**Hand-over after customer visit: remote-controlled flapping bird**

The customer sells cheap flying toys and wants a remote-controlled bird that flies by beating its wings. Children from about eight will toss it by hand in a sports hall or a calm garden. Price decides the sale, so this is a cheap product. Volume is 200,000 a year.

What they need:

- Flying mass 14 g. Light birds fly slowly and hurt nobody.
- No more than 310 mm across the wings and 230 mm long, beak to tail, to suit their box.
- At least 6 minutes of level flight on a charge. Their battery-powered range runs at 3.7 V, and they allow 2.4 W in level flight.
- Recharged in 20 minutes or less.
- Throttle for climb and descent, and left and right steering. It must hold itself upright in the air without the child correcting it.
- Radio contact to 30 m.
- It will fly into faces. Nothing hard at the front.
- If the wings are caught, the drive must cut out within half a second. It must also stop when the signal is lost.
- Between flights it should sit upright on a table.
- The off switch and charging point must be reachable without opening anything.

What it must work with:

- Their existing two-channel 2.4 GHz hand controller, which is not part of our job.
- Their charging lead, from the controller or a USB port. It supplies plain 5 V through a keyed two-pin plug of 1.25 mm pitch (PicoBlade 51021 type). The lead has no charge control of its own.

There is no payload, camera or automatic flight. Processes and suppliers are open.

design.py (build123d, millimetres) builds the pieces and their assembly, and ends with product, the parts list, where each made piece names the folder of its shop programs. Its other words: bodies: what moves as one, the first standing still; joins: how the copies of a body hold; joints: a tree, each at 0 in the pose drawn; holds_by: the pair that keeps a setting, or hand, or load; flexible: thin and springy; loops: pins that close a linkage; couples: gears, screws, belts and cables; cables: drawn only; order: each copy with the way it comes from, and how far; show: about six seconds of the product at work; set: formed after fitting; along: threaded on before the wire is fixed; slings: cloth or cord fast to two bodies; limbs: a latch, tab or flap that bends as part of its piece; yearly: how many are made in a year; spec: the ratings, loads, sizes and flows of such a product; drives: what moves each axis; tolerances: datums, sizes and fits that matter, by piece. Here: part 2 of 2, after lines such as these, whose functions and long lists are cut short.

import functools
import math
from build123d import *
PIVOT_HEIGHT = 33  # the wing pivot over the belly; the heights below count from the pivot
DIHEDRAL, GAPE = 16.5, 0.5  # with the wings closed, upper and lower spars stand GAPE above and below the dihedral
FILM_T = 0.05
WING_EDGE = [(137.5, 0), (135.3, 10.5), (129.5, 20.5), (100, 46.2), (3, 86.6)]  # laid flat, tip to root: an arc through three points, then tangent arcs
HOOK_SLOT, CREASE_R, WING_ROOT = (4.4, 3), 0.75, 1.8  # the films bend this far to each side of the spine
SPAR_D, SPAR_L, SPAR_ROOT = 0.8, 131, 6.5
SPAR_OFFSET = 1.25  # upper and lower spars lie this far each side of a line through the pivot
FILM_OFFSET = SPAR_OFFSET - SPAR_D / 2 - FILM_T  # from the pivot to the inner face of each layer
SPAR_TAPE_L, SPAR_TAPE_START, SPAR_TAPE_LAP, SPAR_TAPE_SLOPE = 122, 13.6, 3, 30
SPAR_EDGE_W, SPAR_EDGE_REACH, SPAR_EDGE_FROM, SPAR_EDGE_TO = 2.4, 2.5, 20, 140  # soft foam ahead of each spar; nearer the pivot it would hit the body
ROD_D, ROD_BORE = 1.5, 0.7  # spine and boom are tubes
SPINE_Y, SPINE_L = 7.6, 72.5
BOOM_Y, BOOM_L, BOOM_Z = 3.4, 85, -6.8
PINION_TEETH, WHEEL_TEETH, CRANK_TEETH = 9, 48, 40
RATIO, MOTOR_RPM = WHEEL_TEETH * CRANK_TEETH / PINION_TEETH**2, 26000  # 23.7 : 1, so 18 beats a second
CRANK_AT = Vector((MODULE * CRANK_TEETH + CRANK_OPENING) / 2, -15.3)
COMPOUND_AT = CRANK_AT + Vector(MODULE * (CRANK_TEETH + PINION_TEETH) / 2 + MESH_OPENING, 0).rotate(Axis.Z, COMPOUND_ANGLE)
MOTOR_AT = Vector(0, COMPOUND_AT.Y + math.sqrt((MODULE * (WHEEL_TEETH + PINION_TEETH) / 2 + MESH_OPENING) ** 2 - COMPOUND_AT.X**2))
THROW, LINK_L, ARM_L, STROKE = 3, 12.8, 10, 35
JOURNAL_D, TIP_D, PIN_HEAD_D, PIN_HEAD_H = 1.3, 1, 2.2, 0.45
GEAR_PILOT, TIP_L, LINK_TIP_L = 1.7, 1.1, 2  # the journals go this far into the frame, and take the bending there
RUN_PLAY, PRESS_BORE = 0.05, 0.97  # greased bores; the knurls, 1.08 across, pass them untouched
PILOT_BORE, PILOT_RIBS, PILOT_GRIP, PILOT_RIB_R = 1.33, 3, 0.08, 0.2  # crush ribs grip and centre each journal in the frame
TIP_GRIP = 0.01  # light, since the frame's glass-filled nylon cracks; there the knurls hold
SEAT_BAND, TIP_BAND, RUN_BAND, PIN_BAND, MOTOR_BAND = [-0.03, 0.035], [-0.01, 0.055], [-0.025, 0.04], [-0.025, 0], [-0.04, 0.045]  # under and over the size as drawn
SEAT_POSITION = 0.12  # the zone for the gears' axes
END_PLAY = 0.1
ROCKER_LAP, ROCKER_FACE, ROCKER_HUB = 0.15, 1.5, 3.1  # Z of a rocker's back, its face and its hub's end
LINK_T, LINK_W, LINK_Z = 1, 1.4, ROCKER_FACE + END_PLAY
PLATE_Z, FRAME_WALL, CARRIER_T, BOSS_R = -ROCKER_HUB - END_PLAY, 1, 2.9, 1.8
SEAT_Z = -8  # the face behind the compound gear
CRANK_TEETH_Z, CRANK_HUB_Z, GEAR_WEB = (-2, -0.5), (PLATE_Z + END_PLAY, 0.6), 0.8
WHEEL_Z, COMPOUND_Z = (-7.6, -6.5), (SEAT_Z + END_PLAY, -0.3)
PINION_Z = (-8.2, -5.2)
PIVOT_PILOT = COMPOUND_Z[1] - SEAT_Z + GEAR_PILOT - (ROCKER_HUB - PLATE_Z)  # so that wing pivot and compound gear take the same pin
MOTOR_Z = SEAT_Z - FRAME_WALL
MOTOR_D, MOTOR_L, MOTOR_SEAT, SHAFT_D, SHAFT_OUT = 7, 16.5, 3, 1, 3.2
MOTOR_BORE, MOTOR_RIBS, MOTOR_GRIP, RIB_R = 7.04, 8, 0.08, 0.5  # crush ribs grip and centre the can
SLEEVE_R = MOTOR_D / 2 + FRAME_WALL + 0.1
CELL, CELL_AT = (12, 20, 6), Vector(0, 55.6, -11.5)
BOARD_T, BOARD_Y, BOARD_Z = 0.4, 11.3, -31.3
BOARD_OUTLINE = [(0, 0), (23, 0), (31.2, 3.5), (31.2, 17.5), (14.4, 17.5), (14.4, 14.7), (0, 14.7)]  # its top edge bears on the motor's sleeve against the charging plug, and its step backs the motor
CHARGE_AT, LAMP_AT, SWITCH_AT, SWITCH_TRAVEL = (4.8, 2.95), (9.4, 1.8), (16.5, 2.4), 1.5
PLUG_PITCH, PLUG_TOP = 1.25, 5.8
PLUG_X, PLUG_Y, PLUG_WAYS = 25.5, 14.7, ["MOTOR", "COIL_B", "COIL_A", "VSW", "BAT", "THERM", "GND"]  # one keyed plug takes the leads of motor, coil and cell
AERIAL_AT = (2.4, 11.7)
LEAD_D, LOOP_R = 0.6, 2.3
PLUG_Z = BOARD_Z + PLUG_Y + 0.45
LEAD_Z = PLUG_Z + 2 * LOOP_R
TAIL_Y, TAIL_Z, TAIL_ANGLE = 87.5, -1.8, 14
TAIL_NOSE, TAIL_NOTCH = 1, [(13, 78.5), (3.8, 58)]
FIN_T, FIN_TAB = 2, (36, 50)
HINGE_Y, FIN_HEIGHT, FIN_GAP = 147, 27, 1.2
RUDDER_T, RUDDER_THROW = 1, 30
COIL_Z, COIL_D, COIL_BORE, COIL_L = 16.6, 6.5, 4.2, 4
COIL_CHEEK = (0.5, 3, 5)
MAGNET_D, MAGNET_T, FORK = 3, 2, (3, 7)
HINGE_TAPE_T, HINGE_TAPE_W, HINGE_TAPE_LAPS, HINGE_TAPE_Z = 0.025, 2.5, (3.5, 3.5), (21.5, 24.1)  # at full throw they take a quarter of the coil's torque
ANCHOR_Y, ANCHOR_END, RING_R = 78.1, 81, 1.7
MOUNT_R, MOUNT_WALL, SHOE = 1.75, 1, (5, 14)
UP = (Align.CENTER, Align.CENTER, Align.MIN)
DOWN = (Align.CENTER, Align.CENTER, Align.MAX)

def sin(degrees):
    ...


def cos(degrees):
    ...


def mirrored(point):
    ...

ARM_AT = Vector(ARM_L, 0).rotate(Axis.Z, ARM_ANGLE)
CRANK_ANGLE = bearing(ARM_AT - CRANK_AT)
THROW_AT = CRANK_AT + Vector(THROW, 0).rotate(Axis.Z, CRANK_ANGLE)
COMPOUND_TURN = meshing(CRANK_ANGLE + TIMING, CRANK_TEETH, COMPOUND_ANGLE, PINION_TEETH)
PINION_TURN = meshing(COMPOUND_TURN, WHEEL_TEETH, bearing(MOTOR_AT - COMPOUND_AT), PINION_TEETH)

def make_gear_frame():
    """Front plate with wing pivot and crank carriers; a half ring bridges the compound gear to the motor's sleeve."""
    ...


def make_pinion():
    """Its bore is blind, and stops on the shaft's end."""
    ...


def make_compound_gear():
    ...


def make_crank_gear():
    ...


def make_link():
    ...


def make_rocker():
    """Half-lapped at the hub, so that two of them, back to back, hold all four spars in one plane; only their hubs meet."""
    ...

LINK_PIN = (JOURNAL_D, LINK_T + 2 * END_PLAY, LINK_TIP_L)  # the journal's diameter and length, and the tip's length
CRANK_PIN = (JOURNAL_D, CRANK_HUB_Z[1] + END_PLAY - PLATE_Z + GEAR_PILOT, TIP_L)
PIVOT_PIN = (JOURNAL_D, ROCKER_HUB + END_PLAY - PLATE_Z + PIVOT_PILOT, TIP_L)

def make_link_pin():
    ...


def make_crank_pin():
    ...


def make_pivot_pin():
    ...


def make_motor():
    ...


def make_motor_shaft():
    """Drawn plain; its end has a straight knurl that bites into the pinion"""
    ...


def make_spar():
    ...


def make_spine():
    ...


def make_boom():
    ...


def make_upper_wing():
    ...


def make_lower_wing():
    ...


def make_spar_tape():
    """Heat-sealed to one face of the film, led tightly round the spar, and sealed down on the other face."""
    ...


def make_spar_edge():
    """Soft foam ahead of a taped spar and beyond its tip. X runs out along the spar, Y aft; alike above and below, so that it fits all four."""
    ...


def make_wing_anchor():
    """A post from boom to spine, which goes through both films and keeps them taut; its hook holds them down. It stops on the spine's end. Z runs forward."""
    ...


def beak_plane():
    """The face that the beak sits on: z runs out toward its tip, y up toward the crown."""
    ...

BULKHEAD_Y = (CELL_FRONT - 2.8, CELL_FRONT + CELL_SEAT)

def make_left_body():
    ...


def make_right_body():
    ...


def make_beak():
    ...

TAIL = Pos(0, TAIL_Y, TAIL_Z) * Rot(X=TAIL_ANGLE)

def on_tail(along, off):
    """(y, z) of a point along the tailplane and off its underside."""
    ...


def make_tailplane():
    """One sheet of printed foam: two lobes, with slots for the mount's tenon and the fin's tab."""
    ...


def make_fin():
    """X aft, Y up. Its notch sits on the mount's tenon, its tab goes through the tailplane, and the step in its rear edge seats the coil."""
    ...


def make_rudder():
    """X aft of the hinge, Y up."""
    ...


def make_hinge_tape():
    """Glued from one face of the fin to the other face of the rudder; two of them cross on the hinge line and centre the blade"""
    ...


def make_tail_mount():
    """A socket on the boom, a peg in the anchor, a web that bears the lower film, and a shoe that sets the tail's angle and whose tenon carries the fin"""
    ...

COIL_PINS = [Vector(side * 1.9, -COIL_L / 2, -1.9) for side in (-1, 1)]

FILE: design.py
def make_rudder_coil():
    """The actuator's ring housing with its two solder pins, and two cheeks that centre it on the fin; the hinge line is Z."""
    with BuildPart() as coil:
        Cylinder(COIL_D / 2, COIL_L, rotation=(90, 0, 0))
        chamfer(coil.edges().filter_by(GeomType.CIRCLE), 0.2)
        Cylinder(COIL_BORE / 2, COIL_L, rotation=(90, 0, 0), mode=Mode.SUBTRACT)
        Cylinder(0.28, COIL_D, mode=Mode.SUBTRACT)
        with Locations(*((side * (FIN_T + COIL_CHEEK[0]) / 2, -(COIL_L + COIL_CHEEK[1]) / 2, 0) for side in (-1, 1))):
            Box(*COIL_CHEEK)
        with Locations(*COIL_PINS):
            Cylinder(0.2, 2, rotation=(90, 0, 0))
    return coil.part


def make_rudder_magnet():
    """The actuator's magnet with its pivot wire and forked lever."""
    with BuildPart() as magnet:
        Cylinder(MAGNET_D / 2, MAGNET_T, rotation=(0, 90, 0))
        Cylinder(0.25, COIL_D - 0.4)
        Box(0.6, FORK[0], 1.4, align=(Align.CENTER, Align.MIN, Align.CENTER))
        with Locations((0, FORK[0], 0)):
            Box(RUDDER_T + 0.8, FORK[1] - FORK[0], 1.4, align=(Align.CENTER, Align.MIN, Align.CENTER))
        with Locations((0, FORK[0] + 0.5, 0)):
            Box(RUDDER_T, FORK[1], 2, align=(Align.CENTER, Align.MIN, Align.CENTER), mode=Mode.SUBTRACT)
    return magnet.part


# ---------------------------------------------------------------- electrics
def ways(count):
    """Where a connector's pins lie from its middle."""
    return [(k - (count - 1) / 2) * PLUG_PITCH for k in range(count)]


SOCKET_PINS = [(x + way, y) for x, y, count in ((*CHARGE_AT, 2), (PLUG_X, PLUG_Y, len(PLUG_WAYS))) for way in ways(count)]


def make_receiver_board():
    with BuildPart() as board:
        with BuildSketch() as outline:
            Polygon(*BOARD_OUTLINE, align=None)
            fillet(outline.vertices(), 1)
            with Locations(*SOCKET_PINS):
                Circle(0.25, mode=Mode.SUBTRACT)
            with Locations(AERIAL_AT):
                Circle(0.25, mode=Mode.SUBTRACT)
            with Locations(*((SWITCH_AT[0] + x, SWITCH_AT[1] - 0.33) for x in (-1.5, 1.5))):  # the switch's pegs
                Circle(0.45, mode=Mode.SUBTRACT)
        extrude(amount=BOARD_T)
    return board.part


def make_cell():
    with BuildPart() as cell:
        Box(*CELL)
        fillet(cell.edges().filter_by(Axis.Y), 1.5)
        chamfer(cell.faces().filter_by(Axis.Y).edges(), 0.4)
    return cell.part


def make_socket():
    """Molex PicoBlade 53047, 1.25 mm pitch; the origin lies in the middle of its pins."""
    span = (len(PLUG_WAYS) - 1) * PLUG_PITCH
    with BuildPart() as socket:
        with Locations((0, 0.45)):
            Box(span + 3, 3.2, 4.2, align=UP)
        with Locations((0, 0.45, 1.4)):
            Box(span + 2.1, 2.4, 3, align=UP, mode=Mode.SUBTRACT)
        with Locations((0, 1.8, 1.4)):  # keyway
            Box(1.1, 1, 3, align=UP, mode=Mode.SUBTRACT)
        with GridLocations(PLUG_PITCH, 0, len(PLUG_WAYS), 1):
            Cylinder(0.17, 2, align=DOWN)
    return socket.part


def make_plug():
    """Molex PicoBlade 51021, as it sits in its socket."""
    span = (len(PLUG_WAYS) - 1) * PLUG_PITCH
    with BuildPart() as plug:
        with Locations((0, 0.45, 1.4)):
            Box(span + 2.14, 2.35, PLUG_TOP - 1.4, align=UP)  # friction lock
        with Locations((0, 1.7, 1.4)):  # key
            Box(1, 0.6, PLUG_TOP - 1.4, align=UP)
        with Locations((0, 0.45, PLUG_TOP)):  # grip
            Box(span + 3, 2.35, 0.8, align=DOWN)
    return plug.part


def make_charge_socket():
    """Molex PicoBlade 53048-0210, open toward -Y for the charging lead's 51021 plug."""
    with BuildPart() as socket:
        with Locations((0, -1.7)):
            Box(4.25, 5.5, 3.4, align=UP)
        with Locations((0, -3.05, 0.5)):
            Box(3.35, 2.8, 2.4, align=UP, mode=Mode.SUBTRACT)
        with Locations((0, -3.05, 2.8)):  # keyway
            Box(1.1, 2.8, 1, align=UP, mode=Mode.SUBTRACT)
        with GridLocations(PLUG_PITCH, 0, 2, 1):
            Cylinder(0.17, 2, align=DOWN)
        with Locations((0, -2.6, 1.25)):
            with GridLocations(PLUG_PITCH, 0, 2, 1):
                Box(0.32, 2.2, 0.32)
    return socket.part


def make_switch():
    with BuildPart() as switch:
        with Locations((0, -0.3)):
            Box(6.7, 2.6, 1.4, align=UP)
        with Locations((0, -0.6, 0.7)):
            Box(3 + SWITCH_TRAVEL, 1.2, 0.9, mode=Mode.SUBTRACT)
        with Locations((0, -1.4, 0.7)):
            Box(1.6 + SWITCH_TRAVEL, 1, 0.9, mode=Mode.SUBTRACT)
        with Locations((-1.5, -0.33), (1.5, -0.33)):
            Cylinder(0.4, BOARD_T, align=DOWN)
    return switch.part


def make_switch_knob():
    with BuildPart() as knob:
        with Locations((0, -0.6, 0.7)):
            Box(3, 1.1, 0.8)
        with Locations((0, -2.2, 0.7)):
            Box(1.3, 2.4, 0.8)
    return knob.part


def make_lamp():
    with BuildPart() as lamp:
        Box(1.6, 0.8, 0.7, align=UP)
    return lamp.part


# ---------------------------------------------------------------- places
BIRD = Pos(Z=PIVOT_HEIGHT)
GEARBOX = BIRD * Rot(X=90)
SIDE_VIEW = Location(Plane.YZ)
BOARD = BIRD * Pos(-BOARD_T / 2, BOARD_Y, BOARD_Z) * SIDE_VIEW
ACTUATOR = BIRD * Pos(0, HINGE_Y, COIL_Z)


def in_gearbox(at, z=0.0, turn=0.0):
    return GEARBOX * Pos(at[0], at[1], z) * Rot(Z=turn)


def on_board(x, y):
    return BOARD * Pos(x, y, BOARD_T)


def spar_line(side, level):
    """On a spar's axis (side 1: left; level 1: upper): X out along it, Z off the film."""
    angle = DIHEDRAL + level * GAPE
    way = Vector(side * cos(angle), 0, sin(angle))
    off = Vector(-side * sin(angle), 0, cos(angle)) * level
    return Plane(origin=off * SPAR_OFFSET + (0, 0, PIVOT_HEIGHT), x_dir=way, z_dir=off)


def spar_place(side, level):
    return Location(spar_line(side, level)) * Pos(X=SPAR_ROOT) * Rot(Y=90)


def spar_tape_place(side, level):
    line = spar_line(side, level)
    origin = line.origin + line.x_dir * (SPAR_TAPE_START + SPAR_TAPE_L / 2) - line.z_dir * (SPAR_D / 2 + 2 * FILM_T) + (0, SPAR_TAPE_LAP, 0)
    return Location(Plane(origin=origin, x_dir=(0, -1, 0), z_dir=line.z_dir))


def spar_edge_place(side, level):
    line = spar_line(side, level)
    return Location(Plane(origin=line.origin, x_dir=line.x_dir, z_dir=line.x_dir.cross(Vector(0, 1, 0))))


def hinge_tape_place(side, z):
    return BIRD * Location(Plane(origin=(side * (FIN_T / 2 + HINGE_TAPE_T), HINGE_Y - FIN_GAP - HINGE_TAPE_LAPS[0], z), x_dir=(0, 1, 0), z_dir=(-side, 0, 0)))


SPARS = [(1, -1), (-1, 1), (-1, -1), (1, 1)]  # two on the front rocker, two on the rear one
LINK_PIN_Z = LINK_Z + LINK_T + END_PLAY

if __name__ == "__main__":
    crank_gear, link, rocker = make_crank_gear(), make_link(), make_rocker()
    link_pin, crank_pin, pivot_pin = make_link_pin(), make_crank_pin(), make_pivot_pin()
    spar, spar_tape, spar_edge, hinge_tape = make_spar(), make_spar_tape(), make_spar_edge(), make_hinge_tape()
    assembly = Compound(children=[
        BIRD * make_left_body(),  # Left body-1
        BIRD * make_right_body(),  # Right body-1
        BIRD * Location(beak_plane()) * make_beak(),  # Beak-1
        GEARBOX * make_gear_frame(),  # Gear frame-1
        in_gearbox(tuple(MOTOR_AT), MOTOR_Z) * make_motor(),  # Motor-1
        in_gearbox(tuple(MOTOR_AT), MOTOR_Z) * make_motor_shaft(),  # Motor shaft-1
        in_gearbox(tuple(MOTOR_AT), PINION_Z[0], PINION_TURN) * make_pinion(),  # Pinion-1
        in_gearbox(tuple(COMPOUND_AT), 0, COMPOUND_TURN) * make_compound_gear(),  # Compound gear-1
        in_gearbox(tuple(CRANK_AT), 0, CRANK_ANGLE) * crank_gear,  # Crank gear-1
        in_gearbox(tuple(mirrored(CRANK_AT)), 0, 180 - CRANK_ANGLE) * crank_gear,  # Crank gear-2
        in_gearbox(tuple(THROW_AT), LINK_Z, CRANK_ANGLE) * link,  # Link-1
        in_gearbox(tuple(mirrored(THROW_AT)), LINK_Z, 180 - CRANK_ANGLE) * link,  # Link-2
        GEARBOX * rocker,  # Rocker-1
        GEARBOX * Rot(Y=180) * rocker,  # Rocker-2
        in_gearbox((0, 0), ROCKER_HUB + END_PLAY) * pivot_pin,  # Pivot pin-1
        in_gearbox(tuple(COMPOUND_AT), COMPOUND_Z[1] + END_PLAY) * pivot_pin,  # Pivot pin-2
        *[in_gearbox(tuple(at), CRANK_HUB_Z[1] + END_PLAY) * crank_pin for at in (CRANK_AT, mirrored(CRANK_AT))],  # Crank pin
        *[in_gearbox(tuple(at), LINK_PIN_Z) * link_pin for at in (THROW_AT, mirrored(THROW_AT), ARM_AT, mirrored(ARM_AT))],  # Link pin
        *[spar_place(*where) * spar for where in SPARS],  # Spar
        *[spar_tape_place(*where) * spar_tape for where in SPARS],  # Spar tape
        *[spar_edge_place(*where) * spar_edge for where in SPARS],  # Spar edge
        BIRD * Pos(Z=FILM_OFFSET / cos(DIHEDRAL + GAPE)) * make_upper_wing(),  # Upper wing-1
        BIRD * Pos(Z=-(FILM_OFFSET + FILM_T) / cos(DIHEDRAL - GAPE)) * make_lower_wing(),  # Lower wing-1
        BIRD * Pos(Y=SPINE_Y) * Rot(X=-90) * make_spine(),  # Spine-1
        BIRD * Pos(0, BOOM_Y, BOOM_Z) * Rot(X=-90) * make_boom(),  # Boom-1
        GEARBOX * Pos(Z=-ANCHOR_Y) * make_wing_anchor(),  # Wing anchor-1
        BIRD * make_tail_mount(),  # Tail mount-1
        BIRD * TAIL * make_tailplane(),  # Tailplane-1
        BIRD * SIDE_VIEW * make_fin(),  # Fin-1
        BIRD * Pos(Y=HINGE_Y) * SIDE_VIEW * make_rudder(),  # Rudder-1
        *[hinge_tape_place(side, z) * hinge_tape for side, z in zip((1, -1), HINGE_TAPE_Z)],  # Hinge tape
        ACTUATOR * make_rudder_coil(),  # Rudder coil-1
        ACTUATOR * make_rudder_magnet(),  # Rudder magnet-1
        BOARD * make_receiver_board(),  # Receiver board-1
        on_board(*CHARGE_AT) * make_charge_socket(),  # Charge socket-1
        on_board(*SWITCH_AT) * make_switch(),  # Switch-1
        on_board(*SWITCH_AT) * Pos(X=-SWITCH_TRAVEL / 2) * make_switch_knob(),  # Switch knob-1
        on_board(*LAMP_AT) * make_lamp(),  # Lamp-1
        on_board(PLUG_X, PLUG_Y) * make_socket(),  # Socket-1
        on_board(PLUG_X, PLUG_Y) * make_plug(),  # Plug-1
        BIRD * Pos(CELL_AT) * make_cell(),  # Cell-1
    ])


def point(place):
    return [round(v, 4) for v in place.position]


def hinge(name, on, moves, at, z=0.0, **more):
    return {"name": name, "type": "hinge", "on": on, "moves": moves, "at": point(in_gearbox(tuple(at), z)), "axis": FORWARD, **more}


def wing_box(side):
    """Round the left (1) or right (-1) half of a film."""
    span, chord = WING_EDGE[0][0], WING_EDGE[-1][1]
    return [[x, y, z] for x, y, z in zip(sorted((side * WING_ROOT, side * span)), (-SPAR_EDGE_REACH - 0.5, chord + 1), (-SPAR_D, span / 2))]


def put(copies, way, travel):
    return {"put": copies.split(", "), "from": list(way), "travel": travel}


def fit(at, z, d, band, **more):
    """A bore or journal of the gearbox that is held closer than its process usually is."""
    return {"at": point(Pos(at[0], at[1], z)), "d": d, "size": band, **more}


def wire(d, colour, *stations):
    """A cable on the frame through (x, y, height over the pivot, direction)."""
    return {"d": d, "finish": colour, "through": [["frame", [x, y, z + PIVOT_HEIGHT], list(way)] for x, y, z, way in stations]}


FORWARD, AFT, LEFT, RIGHT, ABOVE, BELOW = [0, -1, 0], [0, 1, 0], [1, 0, 0], [-1, 0, 0], [0, 0, 1], [0, 0, -1]
TAIL_UP, TAIL_AFT = [0, -sin(TAIL_ANGLE), cos(TAIL_ANGLE)], [0, cos(TAIL_ANGLE), sin(TAIL_ANGLE)]
PLUG_FACE = BOARD_T / 2 + PLUG_TOP


def into_plug(net):
    """The last half turn of a lead, down into its way of the plug."""
    y = BOARD_Y + PLUG_X + ways(len(PLUG_WAYS))[PLUG_WAYS.index(net)]
    return [(PLUG_FACE, y, LEAD_Z, LEFT), (PLUG_FACE + LOOP_R, y, PLUG_Z + LOOP_R, BELOW), (PLUG_FACE, y, PLUG_Z, RIGHT)]


def rudder_wire(side):
    """From the coil's pin under the tail and along the boom to its plug."""
    under = lambda along: (side * 3.4, *tuple(on_tail(along, -0.2))[:2], [-v for v in TAIL_AFT])
    pin, beside_boom = COIL_PINS[side > 0], BOOM_Z - 1.15
    return wire(0.2, "copper", (pin.X, HINGE_Y + pin.Y - 1, COIL_Z + pin.Z, [0, -0.4, -1]), (pin.X, HINGE_Y - 3.2, COIL_Z - 5, [0, -0.6, -1]), under(TAIL_NOTCH[1][1] - 6), under(SHOE[1] + 4), under(8),
                (side * 2.2, ANCHOR_END + 4, BOOM_Z - 0.6, FORWARD), (side * 1.9, ANCHOR_Y + 0.6, beside_boom, FORWARD), (side * 0.2, ANCHOR_Y - 1.2, beside_boom, FORWARD),
                (side * 0.2, BULKHEAD_Y[0] - 2, beside_boom, FORWARD), *into_plug("COIL_A" if side > 0 else "COIL_B"))


WHITE, FOAM, ORANGE, PALE = "white plastic", "#f4f2ee plastic", "#e2480f plastic", "#e6e4e8 plastic"
FILMS = ["Upper wing-1" if level > 0 else "Lower wing-1" for side, level in SPARS]
WINGS = [f"{'upper' if level > 0 else 'lower'} {'left' if side > 0 else 'right'} wing" for side, level in SPARS]
ROCKERS, SWINGS = ["front rocker", "rear rocker"], [[-STROKE - 0.5, 0], [0, STROKE + 0.5]]
MOTOR = "coreless DC motor 7 x 16, 3.7 V, 2.2 ohm, 45000 rpm unloaded, 1.1 mN m stalled, shaft 1 x 3.2 with knurled end, clockwise seen from the shaft with red on plus"
ACTUATOR_NAME = "magnetic rudder actuator 0.32 g, coil 70 ohm 3.7 V, magnet 3 x 2, with forks for a 2 mm fin and a 1 mm rudder"
SWITCH = "slide switch PCM12 SPDT 6 V 0.3 A with detent"
CENTRE = (0, 0)
GEAR_SEATS = [(tuple(CRANK_AT), PLATE_Z, GEAR_PILOT), (tuple(mirrored(CRANK_AT)), PLATE_Z, GEAR_PILOT), (tuple(COMPOUND_AT), SEAT_Z, GEAR_PILOT)]

product = {
    "name": "Radio-controlled flapping bird",
    "yearly": 200000,
    "pieces": {
        "Left body": {"folder": "left_body", "material": "foam", "finish": "#efe08a plastic"},
        "Right body": {"folder": "right_body", "material": "foam", "finish": "#efe08a plastic"},
        "Beak": {"folder": "beak", "material": "rubber EPDM", "finish": WHITE},  # soft, so that it gives when the bird flies into someone
        "Gear frame": {"folder": "gear_frame", "material": "PA6-GF30", "finish": WHITE},
        "Pinion": {"folder": "pinion", "material": "PA6", "finish": WHITE},
        "Compound gear": {"folder": "compound_gear", "material": "PA6", "finish": "#e8e2cf plastic"},
        "Crank gear": {"folder": "crank_gear", "material": "acetal (POM)", "finish": WHITE},
        "Link": {"folder": "link", "material": "acetal (POM)", "finish": WHITE},
        "Rocker": {"folder": "rocker", "material": "PA6", "finish": WHITE},
        "Pivot pin": {"folder": "pivot_pin", "material": "stainless steel 304", "finish": "stainless steel"},
        "Crank pin": {"folder": "crank_pin", "material": "stainless steel 304", "finish": "stainless steel"},
        "Link pin": {"folder": "link_pin", "material": "stainless steel 304", "finish": "stainless steel"},
        "Upper wing": {"folder": "upper_wing", "material": "PP", "finish": ORANGE, "flexible": True},
        "Lower wing": {"folder": "lower_wing", "material": "PP", "finish": PALE, "flexible": True},
        "Spar tape": {"folder": "spar_tape", "material": "PP", "finish": "clear", "flexible": True, "set": True},
        "Wing anchor": {"folder": "wing_anchor", "material": "ABS", "finish": WHITE},
        "Tail mount": {"folder": "tail_mount", "material": "ABS", "finish": WHITE},
        "Tailplane": {"folder": "tailplane", "material": "foam", "finish": "#f5a312 plastic"},
        "Fin": {"folder": "fin", "material": "foam", "finish": FOAM},
        "Rudder": {"folder": "rudder", "material": "foam", "finish": FOAM},
        "Receiver board": {"folder": "receiver_board", "material": "FR4", "finish": "green plastic"},
        "Hinge tape": {"bought": f"plain polyester tape {HINGE_TAPE_T} x {HINGE_TAPE_W} from the roll, 10 long", "material": "PET", "finish": "clear", "flexible": True, "grams": 0.001},
        "Spar": {"bought": f"pultruded carbon rod {SPAR_D} x {SPAR_L}", "material": "carbon fibre", "finish": "black plastic", "grams": 0.1},
        "Spar edge": {"bought": f"soft polypropylene foam edging 33 g/l, {SPAR_EDGE_W} x {SPAR_EDGE_REACH} x {SPAR_EDGE_TO - SPAR_EDGE_FROM}, pressed to drawing with a 1 mm groove and a closed tip", "material": "PP", "finish": FOAM, "flexible": True, "grams": 0.02},
        "Spine": {"bought": f"pultruded carbon tube {ROD_D} x {ROD_BORE} x {SPINE_L}", "material": "carbon fibre", "finish": "dark grey plastic", "grams": 0.16},
        "Boom": {"bought": f"pultruded carbon tube {ROD_D} x {ROD_BORE} x {BOOM_L}", "material": "carbon fibre", "finish": "black plastic", "grams": 0.18},
        "Motor": {"bought": MOTOR, "material": "steel", "finish": "nickel", "grams": 2.6},
        "Motor shaft": {"bought": MOTOR, "material": "steel", "finish": "stainless steel", "grams": 0.1},
        "Rudder coil": {"bought": ACTUATOR_NAME, "material": "copper", "finish": "#e9e4d8 plastic", "grams": 0.2},
        "Rudder magnet": {"bought": ACTUATOR_NAME, "material": "neodymium", "finish": "nickel", "grams": 0.12},
        "Cell": {"bought": "LiPo pouch cell 601220, 3.7 V 70 mAh, 25C discharge, 5C fast charge, with protection circuit and 10k NTC thermistor, three leads", "material": "LiPo", "finish": "aluminium", "grams": 2.1},
        "Switch": {"bought": SWITCH, "material": "steel", "finish": "nickel", "grams": 0.06},
        "Switch knob": {"bought": SWITCH, "material": "PA6", "finish": "black plastic", "grams": 0.01},
        "Lamp": {"bought": "LED 0603 white 3 V 20 mA", "material": "epoxy", "finish": "clear", "grams": 0.002},
        "Charge socket": {"bought": "socket Molex PicoBlade 53048-0210, 2 pins, 2 A", "material": "PA6", "finish": "#efe8d2 plastic", "grams": 0.07},
        "Socket": {"bought": "socket Molex PicoBlade 53047-0710, 7 pins, 2 A", "material": "PA6", "finish": "#efe8d2 plastic", "grams": 0.13},
        "Plug": {"bought": "plug Molex PicoBlade 51021-0700, 7 pins, 2 A", "material": "PA6", "finish": WHITE, "grams": 0.08},
    },
    "bodies": {
        "frame": ["Gear frame-1"],
        "motor rotor": ["Motor shaft-1", "Pinion-1"],
        "compound gear": ["Compound gear-1"],
        "left crank": ["Crank gear-1", "Link pin-1"],
        "right crank": ["Crank gear-2", "Link pin-2"],
        "left link": ["Link-1"],
        "right link": ["Link-2"],
        "front rocker": ["Rocker-1", "Link pin-3", "Spar-1", "Spar-2"],
        "rear rocker": ["Rocker-2", "Link pin-4", "Spar-3", "Spar-4"],
        "rudder": ["Rudder-1", "Rudder magnet-1"],
        "switch knob": ["Switch knob-1"],
    },
    "joins": [
        ["Motor-1", "Gear frame-1", "press"], ["Pinion-1", "Motor shaft-1", "press"],
        *[[pin, "Gear frame-1", "press"] for pin in ("Pivot pin-1", "Pivot pin-2", "Crank pin-1", "Crank pin-2")],
        *[[f"Link pin-{k + 1}", piece, "press"] for k, piece in enumerate(("Crank gear-1", "Crank gear-2", "Rocker-1", "Rocker-2"))],
        *[[f"Spar-{k + 1}", f"Rocker-{k // 2 + 1}", "glue"] for k in range(4)],
        *[[f"Spar tape-{k + 1}", film, "weld"] for k, film in enumerate(FILMS)],  # heat-sealed between warm bars
        *[[f"Spar edge-{k + 1}", f"Spar tape-{k + 1}", "weld"] for k in range(4)],  # a hot bar melts the groove's skin, then the edge is pressed on
        *[["Spine-1", piece, "glue"] for piece in ("Gear frame-1", "Wing anchor-1")],
        *[["Boom-1", piece, "glue"] for piece in ("Gear frame-1", "Wing anchor-1", "Tail mount-1")],
        ["Tail mount-1", "Wing anchor-1", "glue"], ["Tailplane-1", "Tail mount-1", "glue"],
        ["Fin-1", "Tailplane-1", "glue"], ["Fin-1", "Tail mount-1", "glue"], ["Rudder coil-1", "Fin-1", "glue"], ["Rudder-1", "Rudder magnet-1", "glue"],
        *[[f"Hinge tape-{k}", piece, "glue"] for k in (1, 2) for piece in ("Fin-1", "Rudder-1")],
        # Foam and beak take a hot-melt glue made for polyolefins; the cell is built in, on foam tape
        *[[half, piece, "glue"] for half in ("Left body-1", "Right body-1") for piece in ("Gear frame-1", "Receiver board-1", "Beak-1")],
        ["Left body-1", "Right body-1", "glue"], ["Cell-1", "Right body-1", "glue"],
        *[[part, "Receiver board-1", "solder"] for part in ("Charge socket-1", "Switch-1", "Lamp-1", "Socket-1")],
        ["Plug-1", "Socket-1", "press"],  # a friction lock that pulls apart
    ],

    # The gearbox is precision-moulded, with ground core pins
    "tolerances": {
        "Gear frame": {"datums": [[SLEEVE_R / 2, BOOM_Z, PLATE_Z], point(Pos(0, MOTOR_AT.Y - MOTOR_BORE / 2, MOTOR_Z - MOTOR_SEAT / 2))], "features": [
            fit(tuple(MOTOR_AT), MOTOR_Z - MOTOR_SEAT / 2, MOTOR_BORE, MOTOR_BAND), fit(CENTRE, PLATE_Z - PIVOT_PILOT / 2, PILOT_BORE, SEAT_BAND),
            *[fit(at, face - pilot / 2, PILOT_BORE, SEAT_BAND, position=SEAT_POSITION) for at, face, pilot in GEAR_SEATS],
            *[fit(at, face - pilot - TIP_L / 2, TIP_D - TIP_GRIP, TIP_BAND) for at, face, pilot in [*GEAR_SEATS, (CENTRE, PLATE_Z, PIVOT_PILOT)]]]},
        "Pinion": {"features": [fit(CENTRE, 1, PRESS_BORE, SEAT_BAND)]},
        "Compound gear": {"features": [fit(CENTRE, sum(COMPOUND_Z) / 2, JOURNAL_D + RUN_PLAY, RUN_BAND)]},
        "Crank gear": {"features": [fit(CENTRE, sum(CRANK_HUB_Z) / 2, JOURNAL_D + RUN_PLAY, RUN_BAND), fit((THROW, 0), 0, PRESS_BORE, SEAT_BAND)]},
        "Link": {"features": [fit(at, LINK_T / 2, JOURNAL_D + RUN_PLAY, RUN_BAND) for at in (CENTRE, (LINK_L, 0))]},
        "Rocker": {"features": [fit(CENTRE, ROCKER_HUB / 2, JOURNAL_D + RUN_PLAY, RUN_BAND), fit(tuple(ARM_AT), ROCKER_FACE / 2, PRESS_BORE, SEAT_BAND)]},
        **{name: {"features": [fit(CENTRE, -length / 2, d, PIN_BAND)]} for name, (d, length, _) in (("Pivot pin", PIVOT_PIN), ("Crank pin", CRANK_PIN), ("Link pin", LINK_PIN))},
    },
    "joints": [
        hinge("flap", "frame", "left crank", CRANK_AT, -1),
        hinge("right crank", "frame", "right crank", mirrored(CRANK_AT), -1),
        hinge("compound gear", "frame", "compound gear", COMPOUND_AT, -3),
        hinge("motor", "frame", "motor rotor", MOTOR_AT, MOTOR_Z - 2),
        hinge("left link", "left crank", "left link", THROW_AT, LINK_Z + LINK_T / 2),
        hinge("right link", "right crank", "right link", mirrored(THROW_AT), LINK_Z + LINK_T / 2),
        # The bird is picked up before its wings start, and tossed: they beat lower than its belly
        hinge("front rocker", "frame", "front rocker", (0, 0), 1, range=SWINGS[0], lifted=True),
        hinge("rear rocker", "frame", "rear rocker", (0, 0), -1, range=SWINGS[1], lifted=True),
        {"name": "rudder", "type": "hinge", "on": "frame", "moves": "rudder", "at": point(ACTUATOR), "axis": ABOVE, "range": [-RUDDER_THROW, RUDDER_THROW]},
        # The switch is drawn on, and slides aft to off
        {"name": "switch", "type": "slide", "on": "frame", "moves": "switch knob", "at": point(on_board(*SWITCH_AT)), "axis": AFT, "range": [0, SWITCH_TRAVEL], "holds_by": ["Switch knob-1", "Switch-1"]},
    ],
    "loops": [
        *[{"type": "slot", "between": [WINGS[k], ROCKERS[k // 2]], "at": point(spar_place(*where) * Pos(Z=SPAR_L / 2)), "axis": FORWARD, "along": list(spar_line(*where).x_dir)} for k, where in enumerate(SPARS)],
        {"between": ["left link", "front rocker"], "at": point(in_gearbox(tuple(ARM_AT), LINK_Z + LINK_T / 2)), "axis": FORWARD},
        {"between": ["right link", "rear rocker"], "at": point(in_gearbox(tuple(mirrored(ARM_AT)), LINK_Z + LINK_T / 2)), "axis": FORWARD},
    ],
    # Motor and left crank turn clockwise, seen from the beak: this way round, the two meshes' forces on that crank oppose each other, and it stays on the small pinion
    "couples": [
        {"follows": "right crank", "drive": "flap", "ratio": -1, "between": ["Crank gear-2", "Crank gear-1"]},
        {"follows": "compound gear", "drive": "flap", "ratio": -CRANK_TEETH / PINION_TEETH, "between": ["Compound gear-1", "Crank gear-1"]},
        {"follows": "motor", "drive": "compound gear", "ratio": -WHEEL_TEETH / PINION_TEETH, "between": ["Pinion-1", "Compound gear-1"]},
    ],
    "limbs": [{"name": WINGS[k], "of": FILMS[k], "box": wing_box(side), "at": point(BIRD), "axis": FORWARD, "range": SWINGS[k // 2], "with": [f"Spar tape-{k + 1}", f"Spar edge-{k + 1}"]} for k, (side, level) in enumerate(SPARS)],
    "slings": [["Hinge tape-1", "frame", "rudder"], ["Hinge tape-2", "frame", "rudder"]],
    "drives": [
        # the motor's 0.4 mN m running and 1.1 stalled, through gears that pass 75% of it
        {"joint": "flap", "by": ["Motor-1", "Motor shaft-1"], "rated": 0.007, "peak": 0.019, "speed": round(6 * MOTOR_RPM / RATIO), "brake": False},
        {"joint": "rudder", "by": ["Rudder coil-1", "Rudder magnet-1"], "rated": 0.000034, "peak": 0.00004, "speed": 300, "brake": False},
    ],
    # Rails:  BAT   the cell, 3.7 V, 1.7 A peak, by its leads to J2; charger U4 feeds it 0.26 A (3.7C of its 5C, for a charge in 20 minutes) up to 4.2 V,
    #               with a timer, and only while the cell's thermistor, on the third lead, reads 5 to 43 C; the lamp on the transmitter or the USB lead goes out as the current ends
    #         CHARGE  5 V from the USB lead or the transmitter's lead, by the socket J1 to U4
    #         VSW   BAT behind Q2, which the slide switch SW1 turns on: off cuts motor, coil, lamp and radio; 1.7 A peak
    #         +3V0  regulator U2 from VSW, 20 mA, for the radio controller U1
    # Wing motor: low-side transistor Q1 with flywheel diode D1 and shunt R7, 0.65 A in level flight, 0.8 A in a climb and 1.7 A stalled, two leads to J2
    # Rudder coil: bridge U3, 53 mA either way, two enamelled wires, glued along tail and boom, to J2.  Lamp D2: on VSW.  Aerial: 31 mm of wire on J3
    # There is no brake or encoder. The controller reads the cell's voltage and the motor's current, and stops the motor at 3.0 V, without a signal,
    # or after 0.3 s over a limit of the motor's mean voltage / 3.1 ohm, 1.2 A at 3.7 V (caught wings). It reads the current while Q1 conducts; its firmware is not written out
    "cables": [
        *[wire(LEAD_D, colour, (x, MOTOR_L - MOTOR_Z, LEAD_Z, AFT), *into_plug(net)) for x, net, colour in ((-2.2, "VSW", "red plastic"), (2.2, "MOTOR", "blue plastic"))],
        *[wire(LEAD_D, colour, (2.4 + way, CELL_AT.Y - CELL[1] / 2, LEAD_Z, FORWARD), (2.4 + way, BULKHEAD_Y[0], LEAD_Z, FORWARD), *into_plug(net))
          for way, net, colour in zip(ways(3), PLUG_WAYS[-3:], ("red plastic", "yellow plastic", "black plastic"))],
        rudder_wire(-1), rudder_wire(1),
        wire(0.4, "white plastic", (-BOARD_T / 2, BOARD_Y + AERIAL_AT[0], BOARD_Z + AERIAL_AT[1], RIGHT), (-4, BOARD_Y + AERIAL_AT[0], BOARD_Z + AERIAL_AT[1], RIGHT), (-8, 18, BOARD_Z + AERIAL_AT[1], AFT), (-7.5, 39, -14, AFT)),
    ],
    "order": [
        put("Gear frame-1", ABOVE, 30),
        put("Compound gear-1", BELOW, 15),
        put("Pivot pin-2", FORWARD, 14),
        {"group": "motor", "steps": [{"put": ["Motor-1", "Motor shaft-1"]}, put("Pinion-1", FORWARD, 5)]},
        put("@motor", AFT, 12),
        put("Crank gear-1", FORWARD, 7), put("Crank gear-2", FORWARD, 7), put("Crank pin-1, Crank pin-2", FORWARD, 9),
        put("Rocker-2", FORWARD, 7), put("Rocker-1", FORWARD, 7), put("Pivot pin-1", FORWARD, 12),
        put("Link-1, Link-2", FORWARD, 5), put("Link pin-1, Link pin-2, Link pin-3, Link pin-4", FORWARD, 6),
        put("Boom-1", AFT, 12), put("Spine-1", AFT, 10),
        *[put(f"Spar-{k + 1}", spar_line(*where).x_dir, 10) for k, where in enumerate(SPARS)],
        {"group": "wings", "steps": [{"put": ["Wing anchor-1"]}, put("Upper wing-1", BELOW, 55), put("Lower wing-1", BELOW, 55)]},
        put("@wings", AFT, 95),
        put("Spar tape-1, Spar tape-3", FORWARD, 8), put("Spar tape-2, Spar tape-4", FORWARD, 8),
        put("Spar edge-1, Spar edge-3", FORWARD, 8), put("Spar edge-2, Spar edge-4", FORWARD, 8),
        {"group": "tail", "steps": [
            {"put": ["Tail mount-1"]}, put("Tailplane-1", TAIL_UP, 6), put("Fin-1", TAIL_UP, 6), put("Rudder coil-1, Rudder magnet-1", AFT, 30), put("Rudder-1", AFT, 10),
            put("Hinge tape-1", LEFT, 5), put("Hinge tape-2", RIGHT, 5)]},
        put("@tail", AFT, 15),
        put("Right body-1", RIGHT, 20),
        {"group": "receiver", "steps": [
            {"put": ["Receiver board-1"]}, put("Lamp-1", LEFT, 5), put("Switch-1, Switch knob-1", LEFT, 5), put("Charge socket-1, Socket-1", LEFT, 5)]},
        put("@receiver", LEFT, 20), put("Cell-1", LEFT, 20), put("Plug-1", LEFT, 8),
        put("Left body-1", LEFT, 20),
        put("Beak-1", beak_plane().z_dir, 8),
    ],
    "show": [
        {"light": True, "seconds": 0.3},
        {"move": {"flap": -720}, "seconds": 2, "steady": True},
        {"move": {"flap": -1260, "rudder": RUDDER_THROW}, "seconds": 1.2, "steady": True},
        {"move": {"flap": -1980, "rudder": -RUDDER_THROW}, "seconds": 1.5, "steady": True},
        {"move": {"flap": -2520, "rudder": 0}, "seconds": 1.2, "steady": True},
    ],
    "spec": {"grams": 14, "volts": 3.7, "watts": 2.4, "run_hours": 0.1,
             "work": [{"drive": "flap", "by": "motor", "out": "front rocker", "travel": STROKE, "newtons": 10, "rated": 7}]},
}
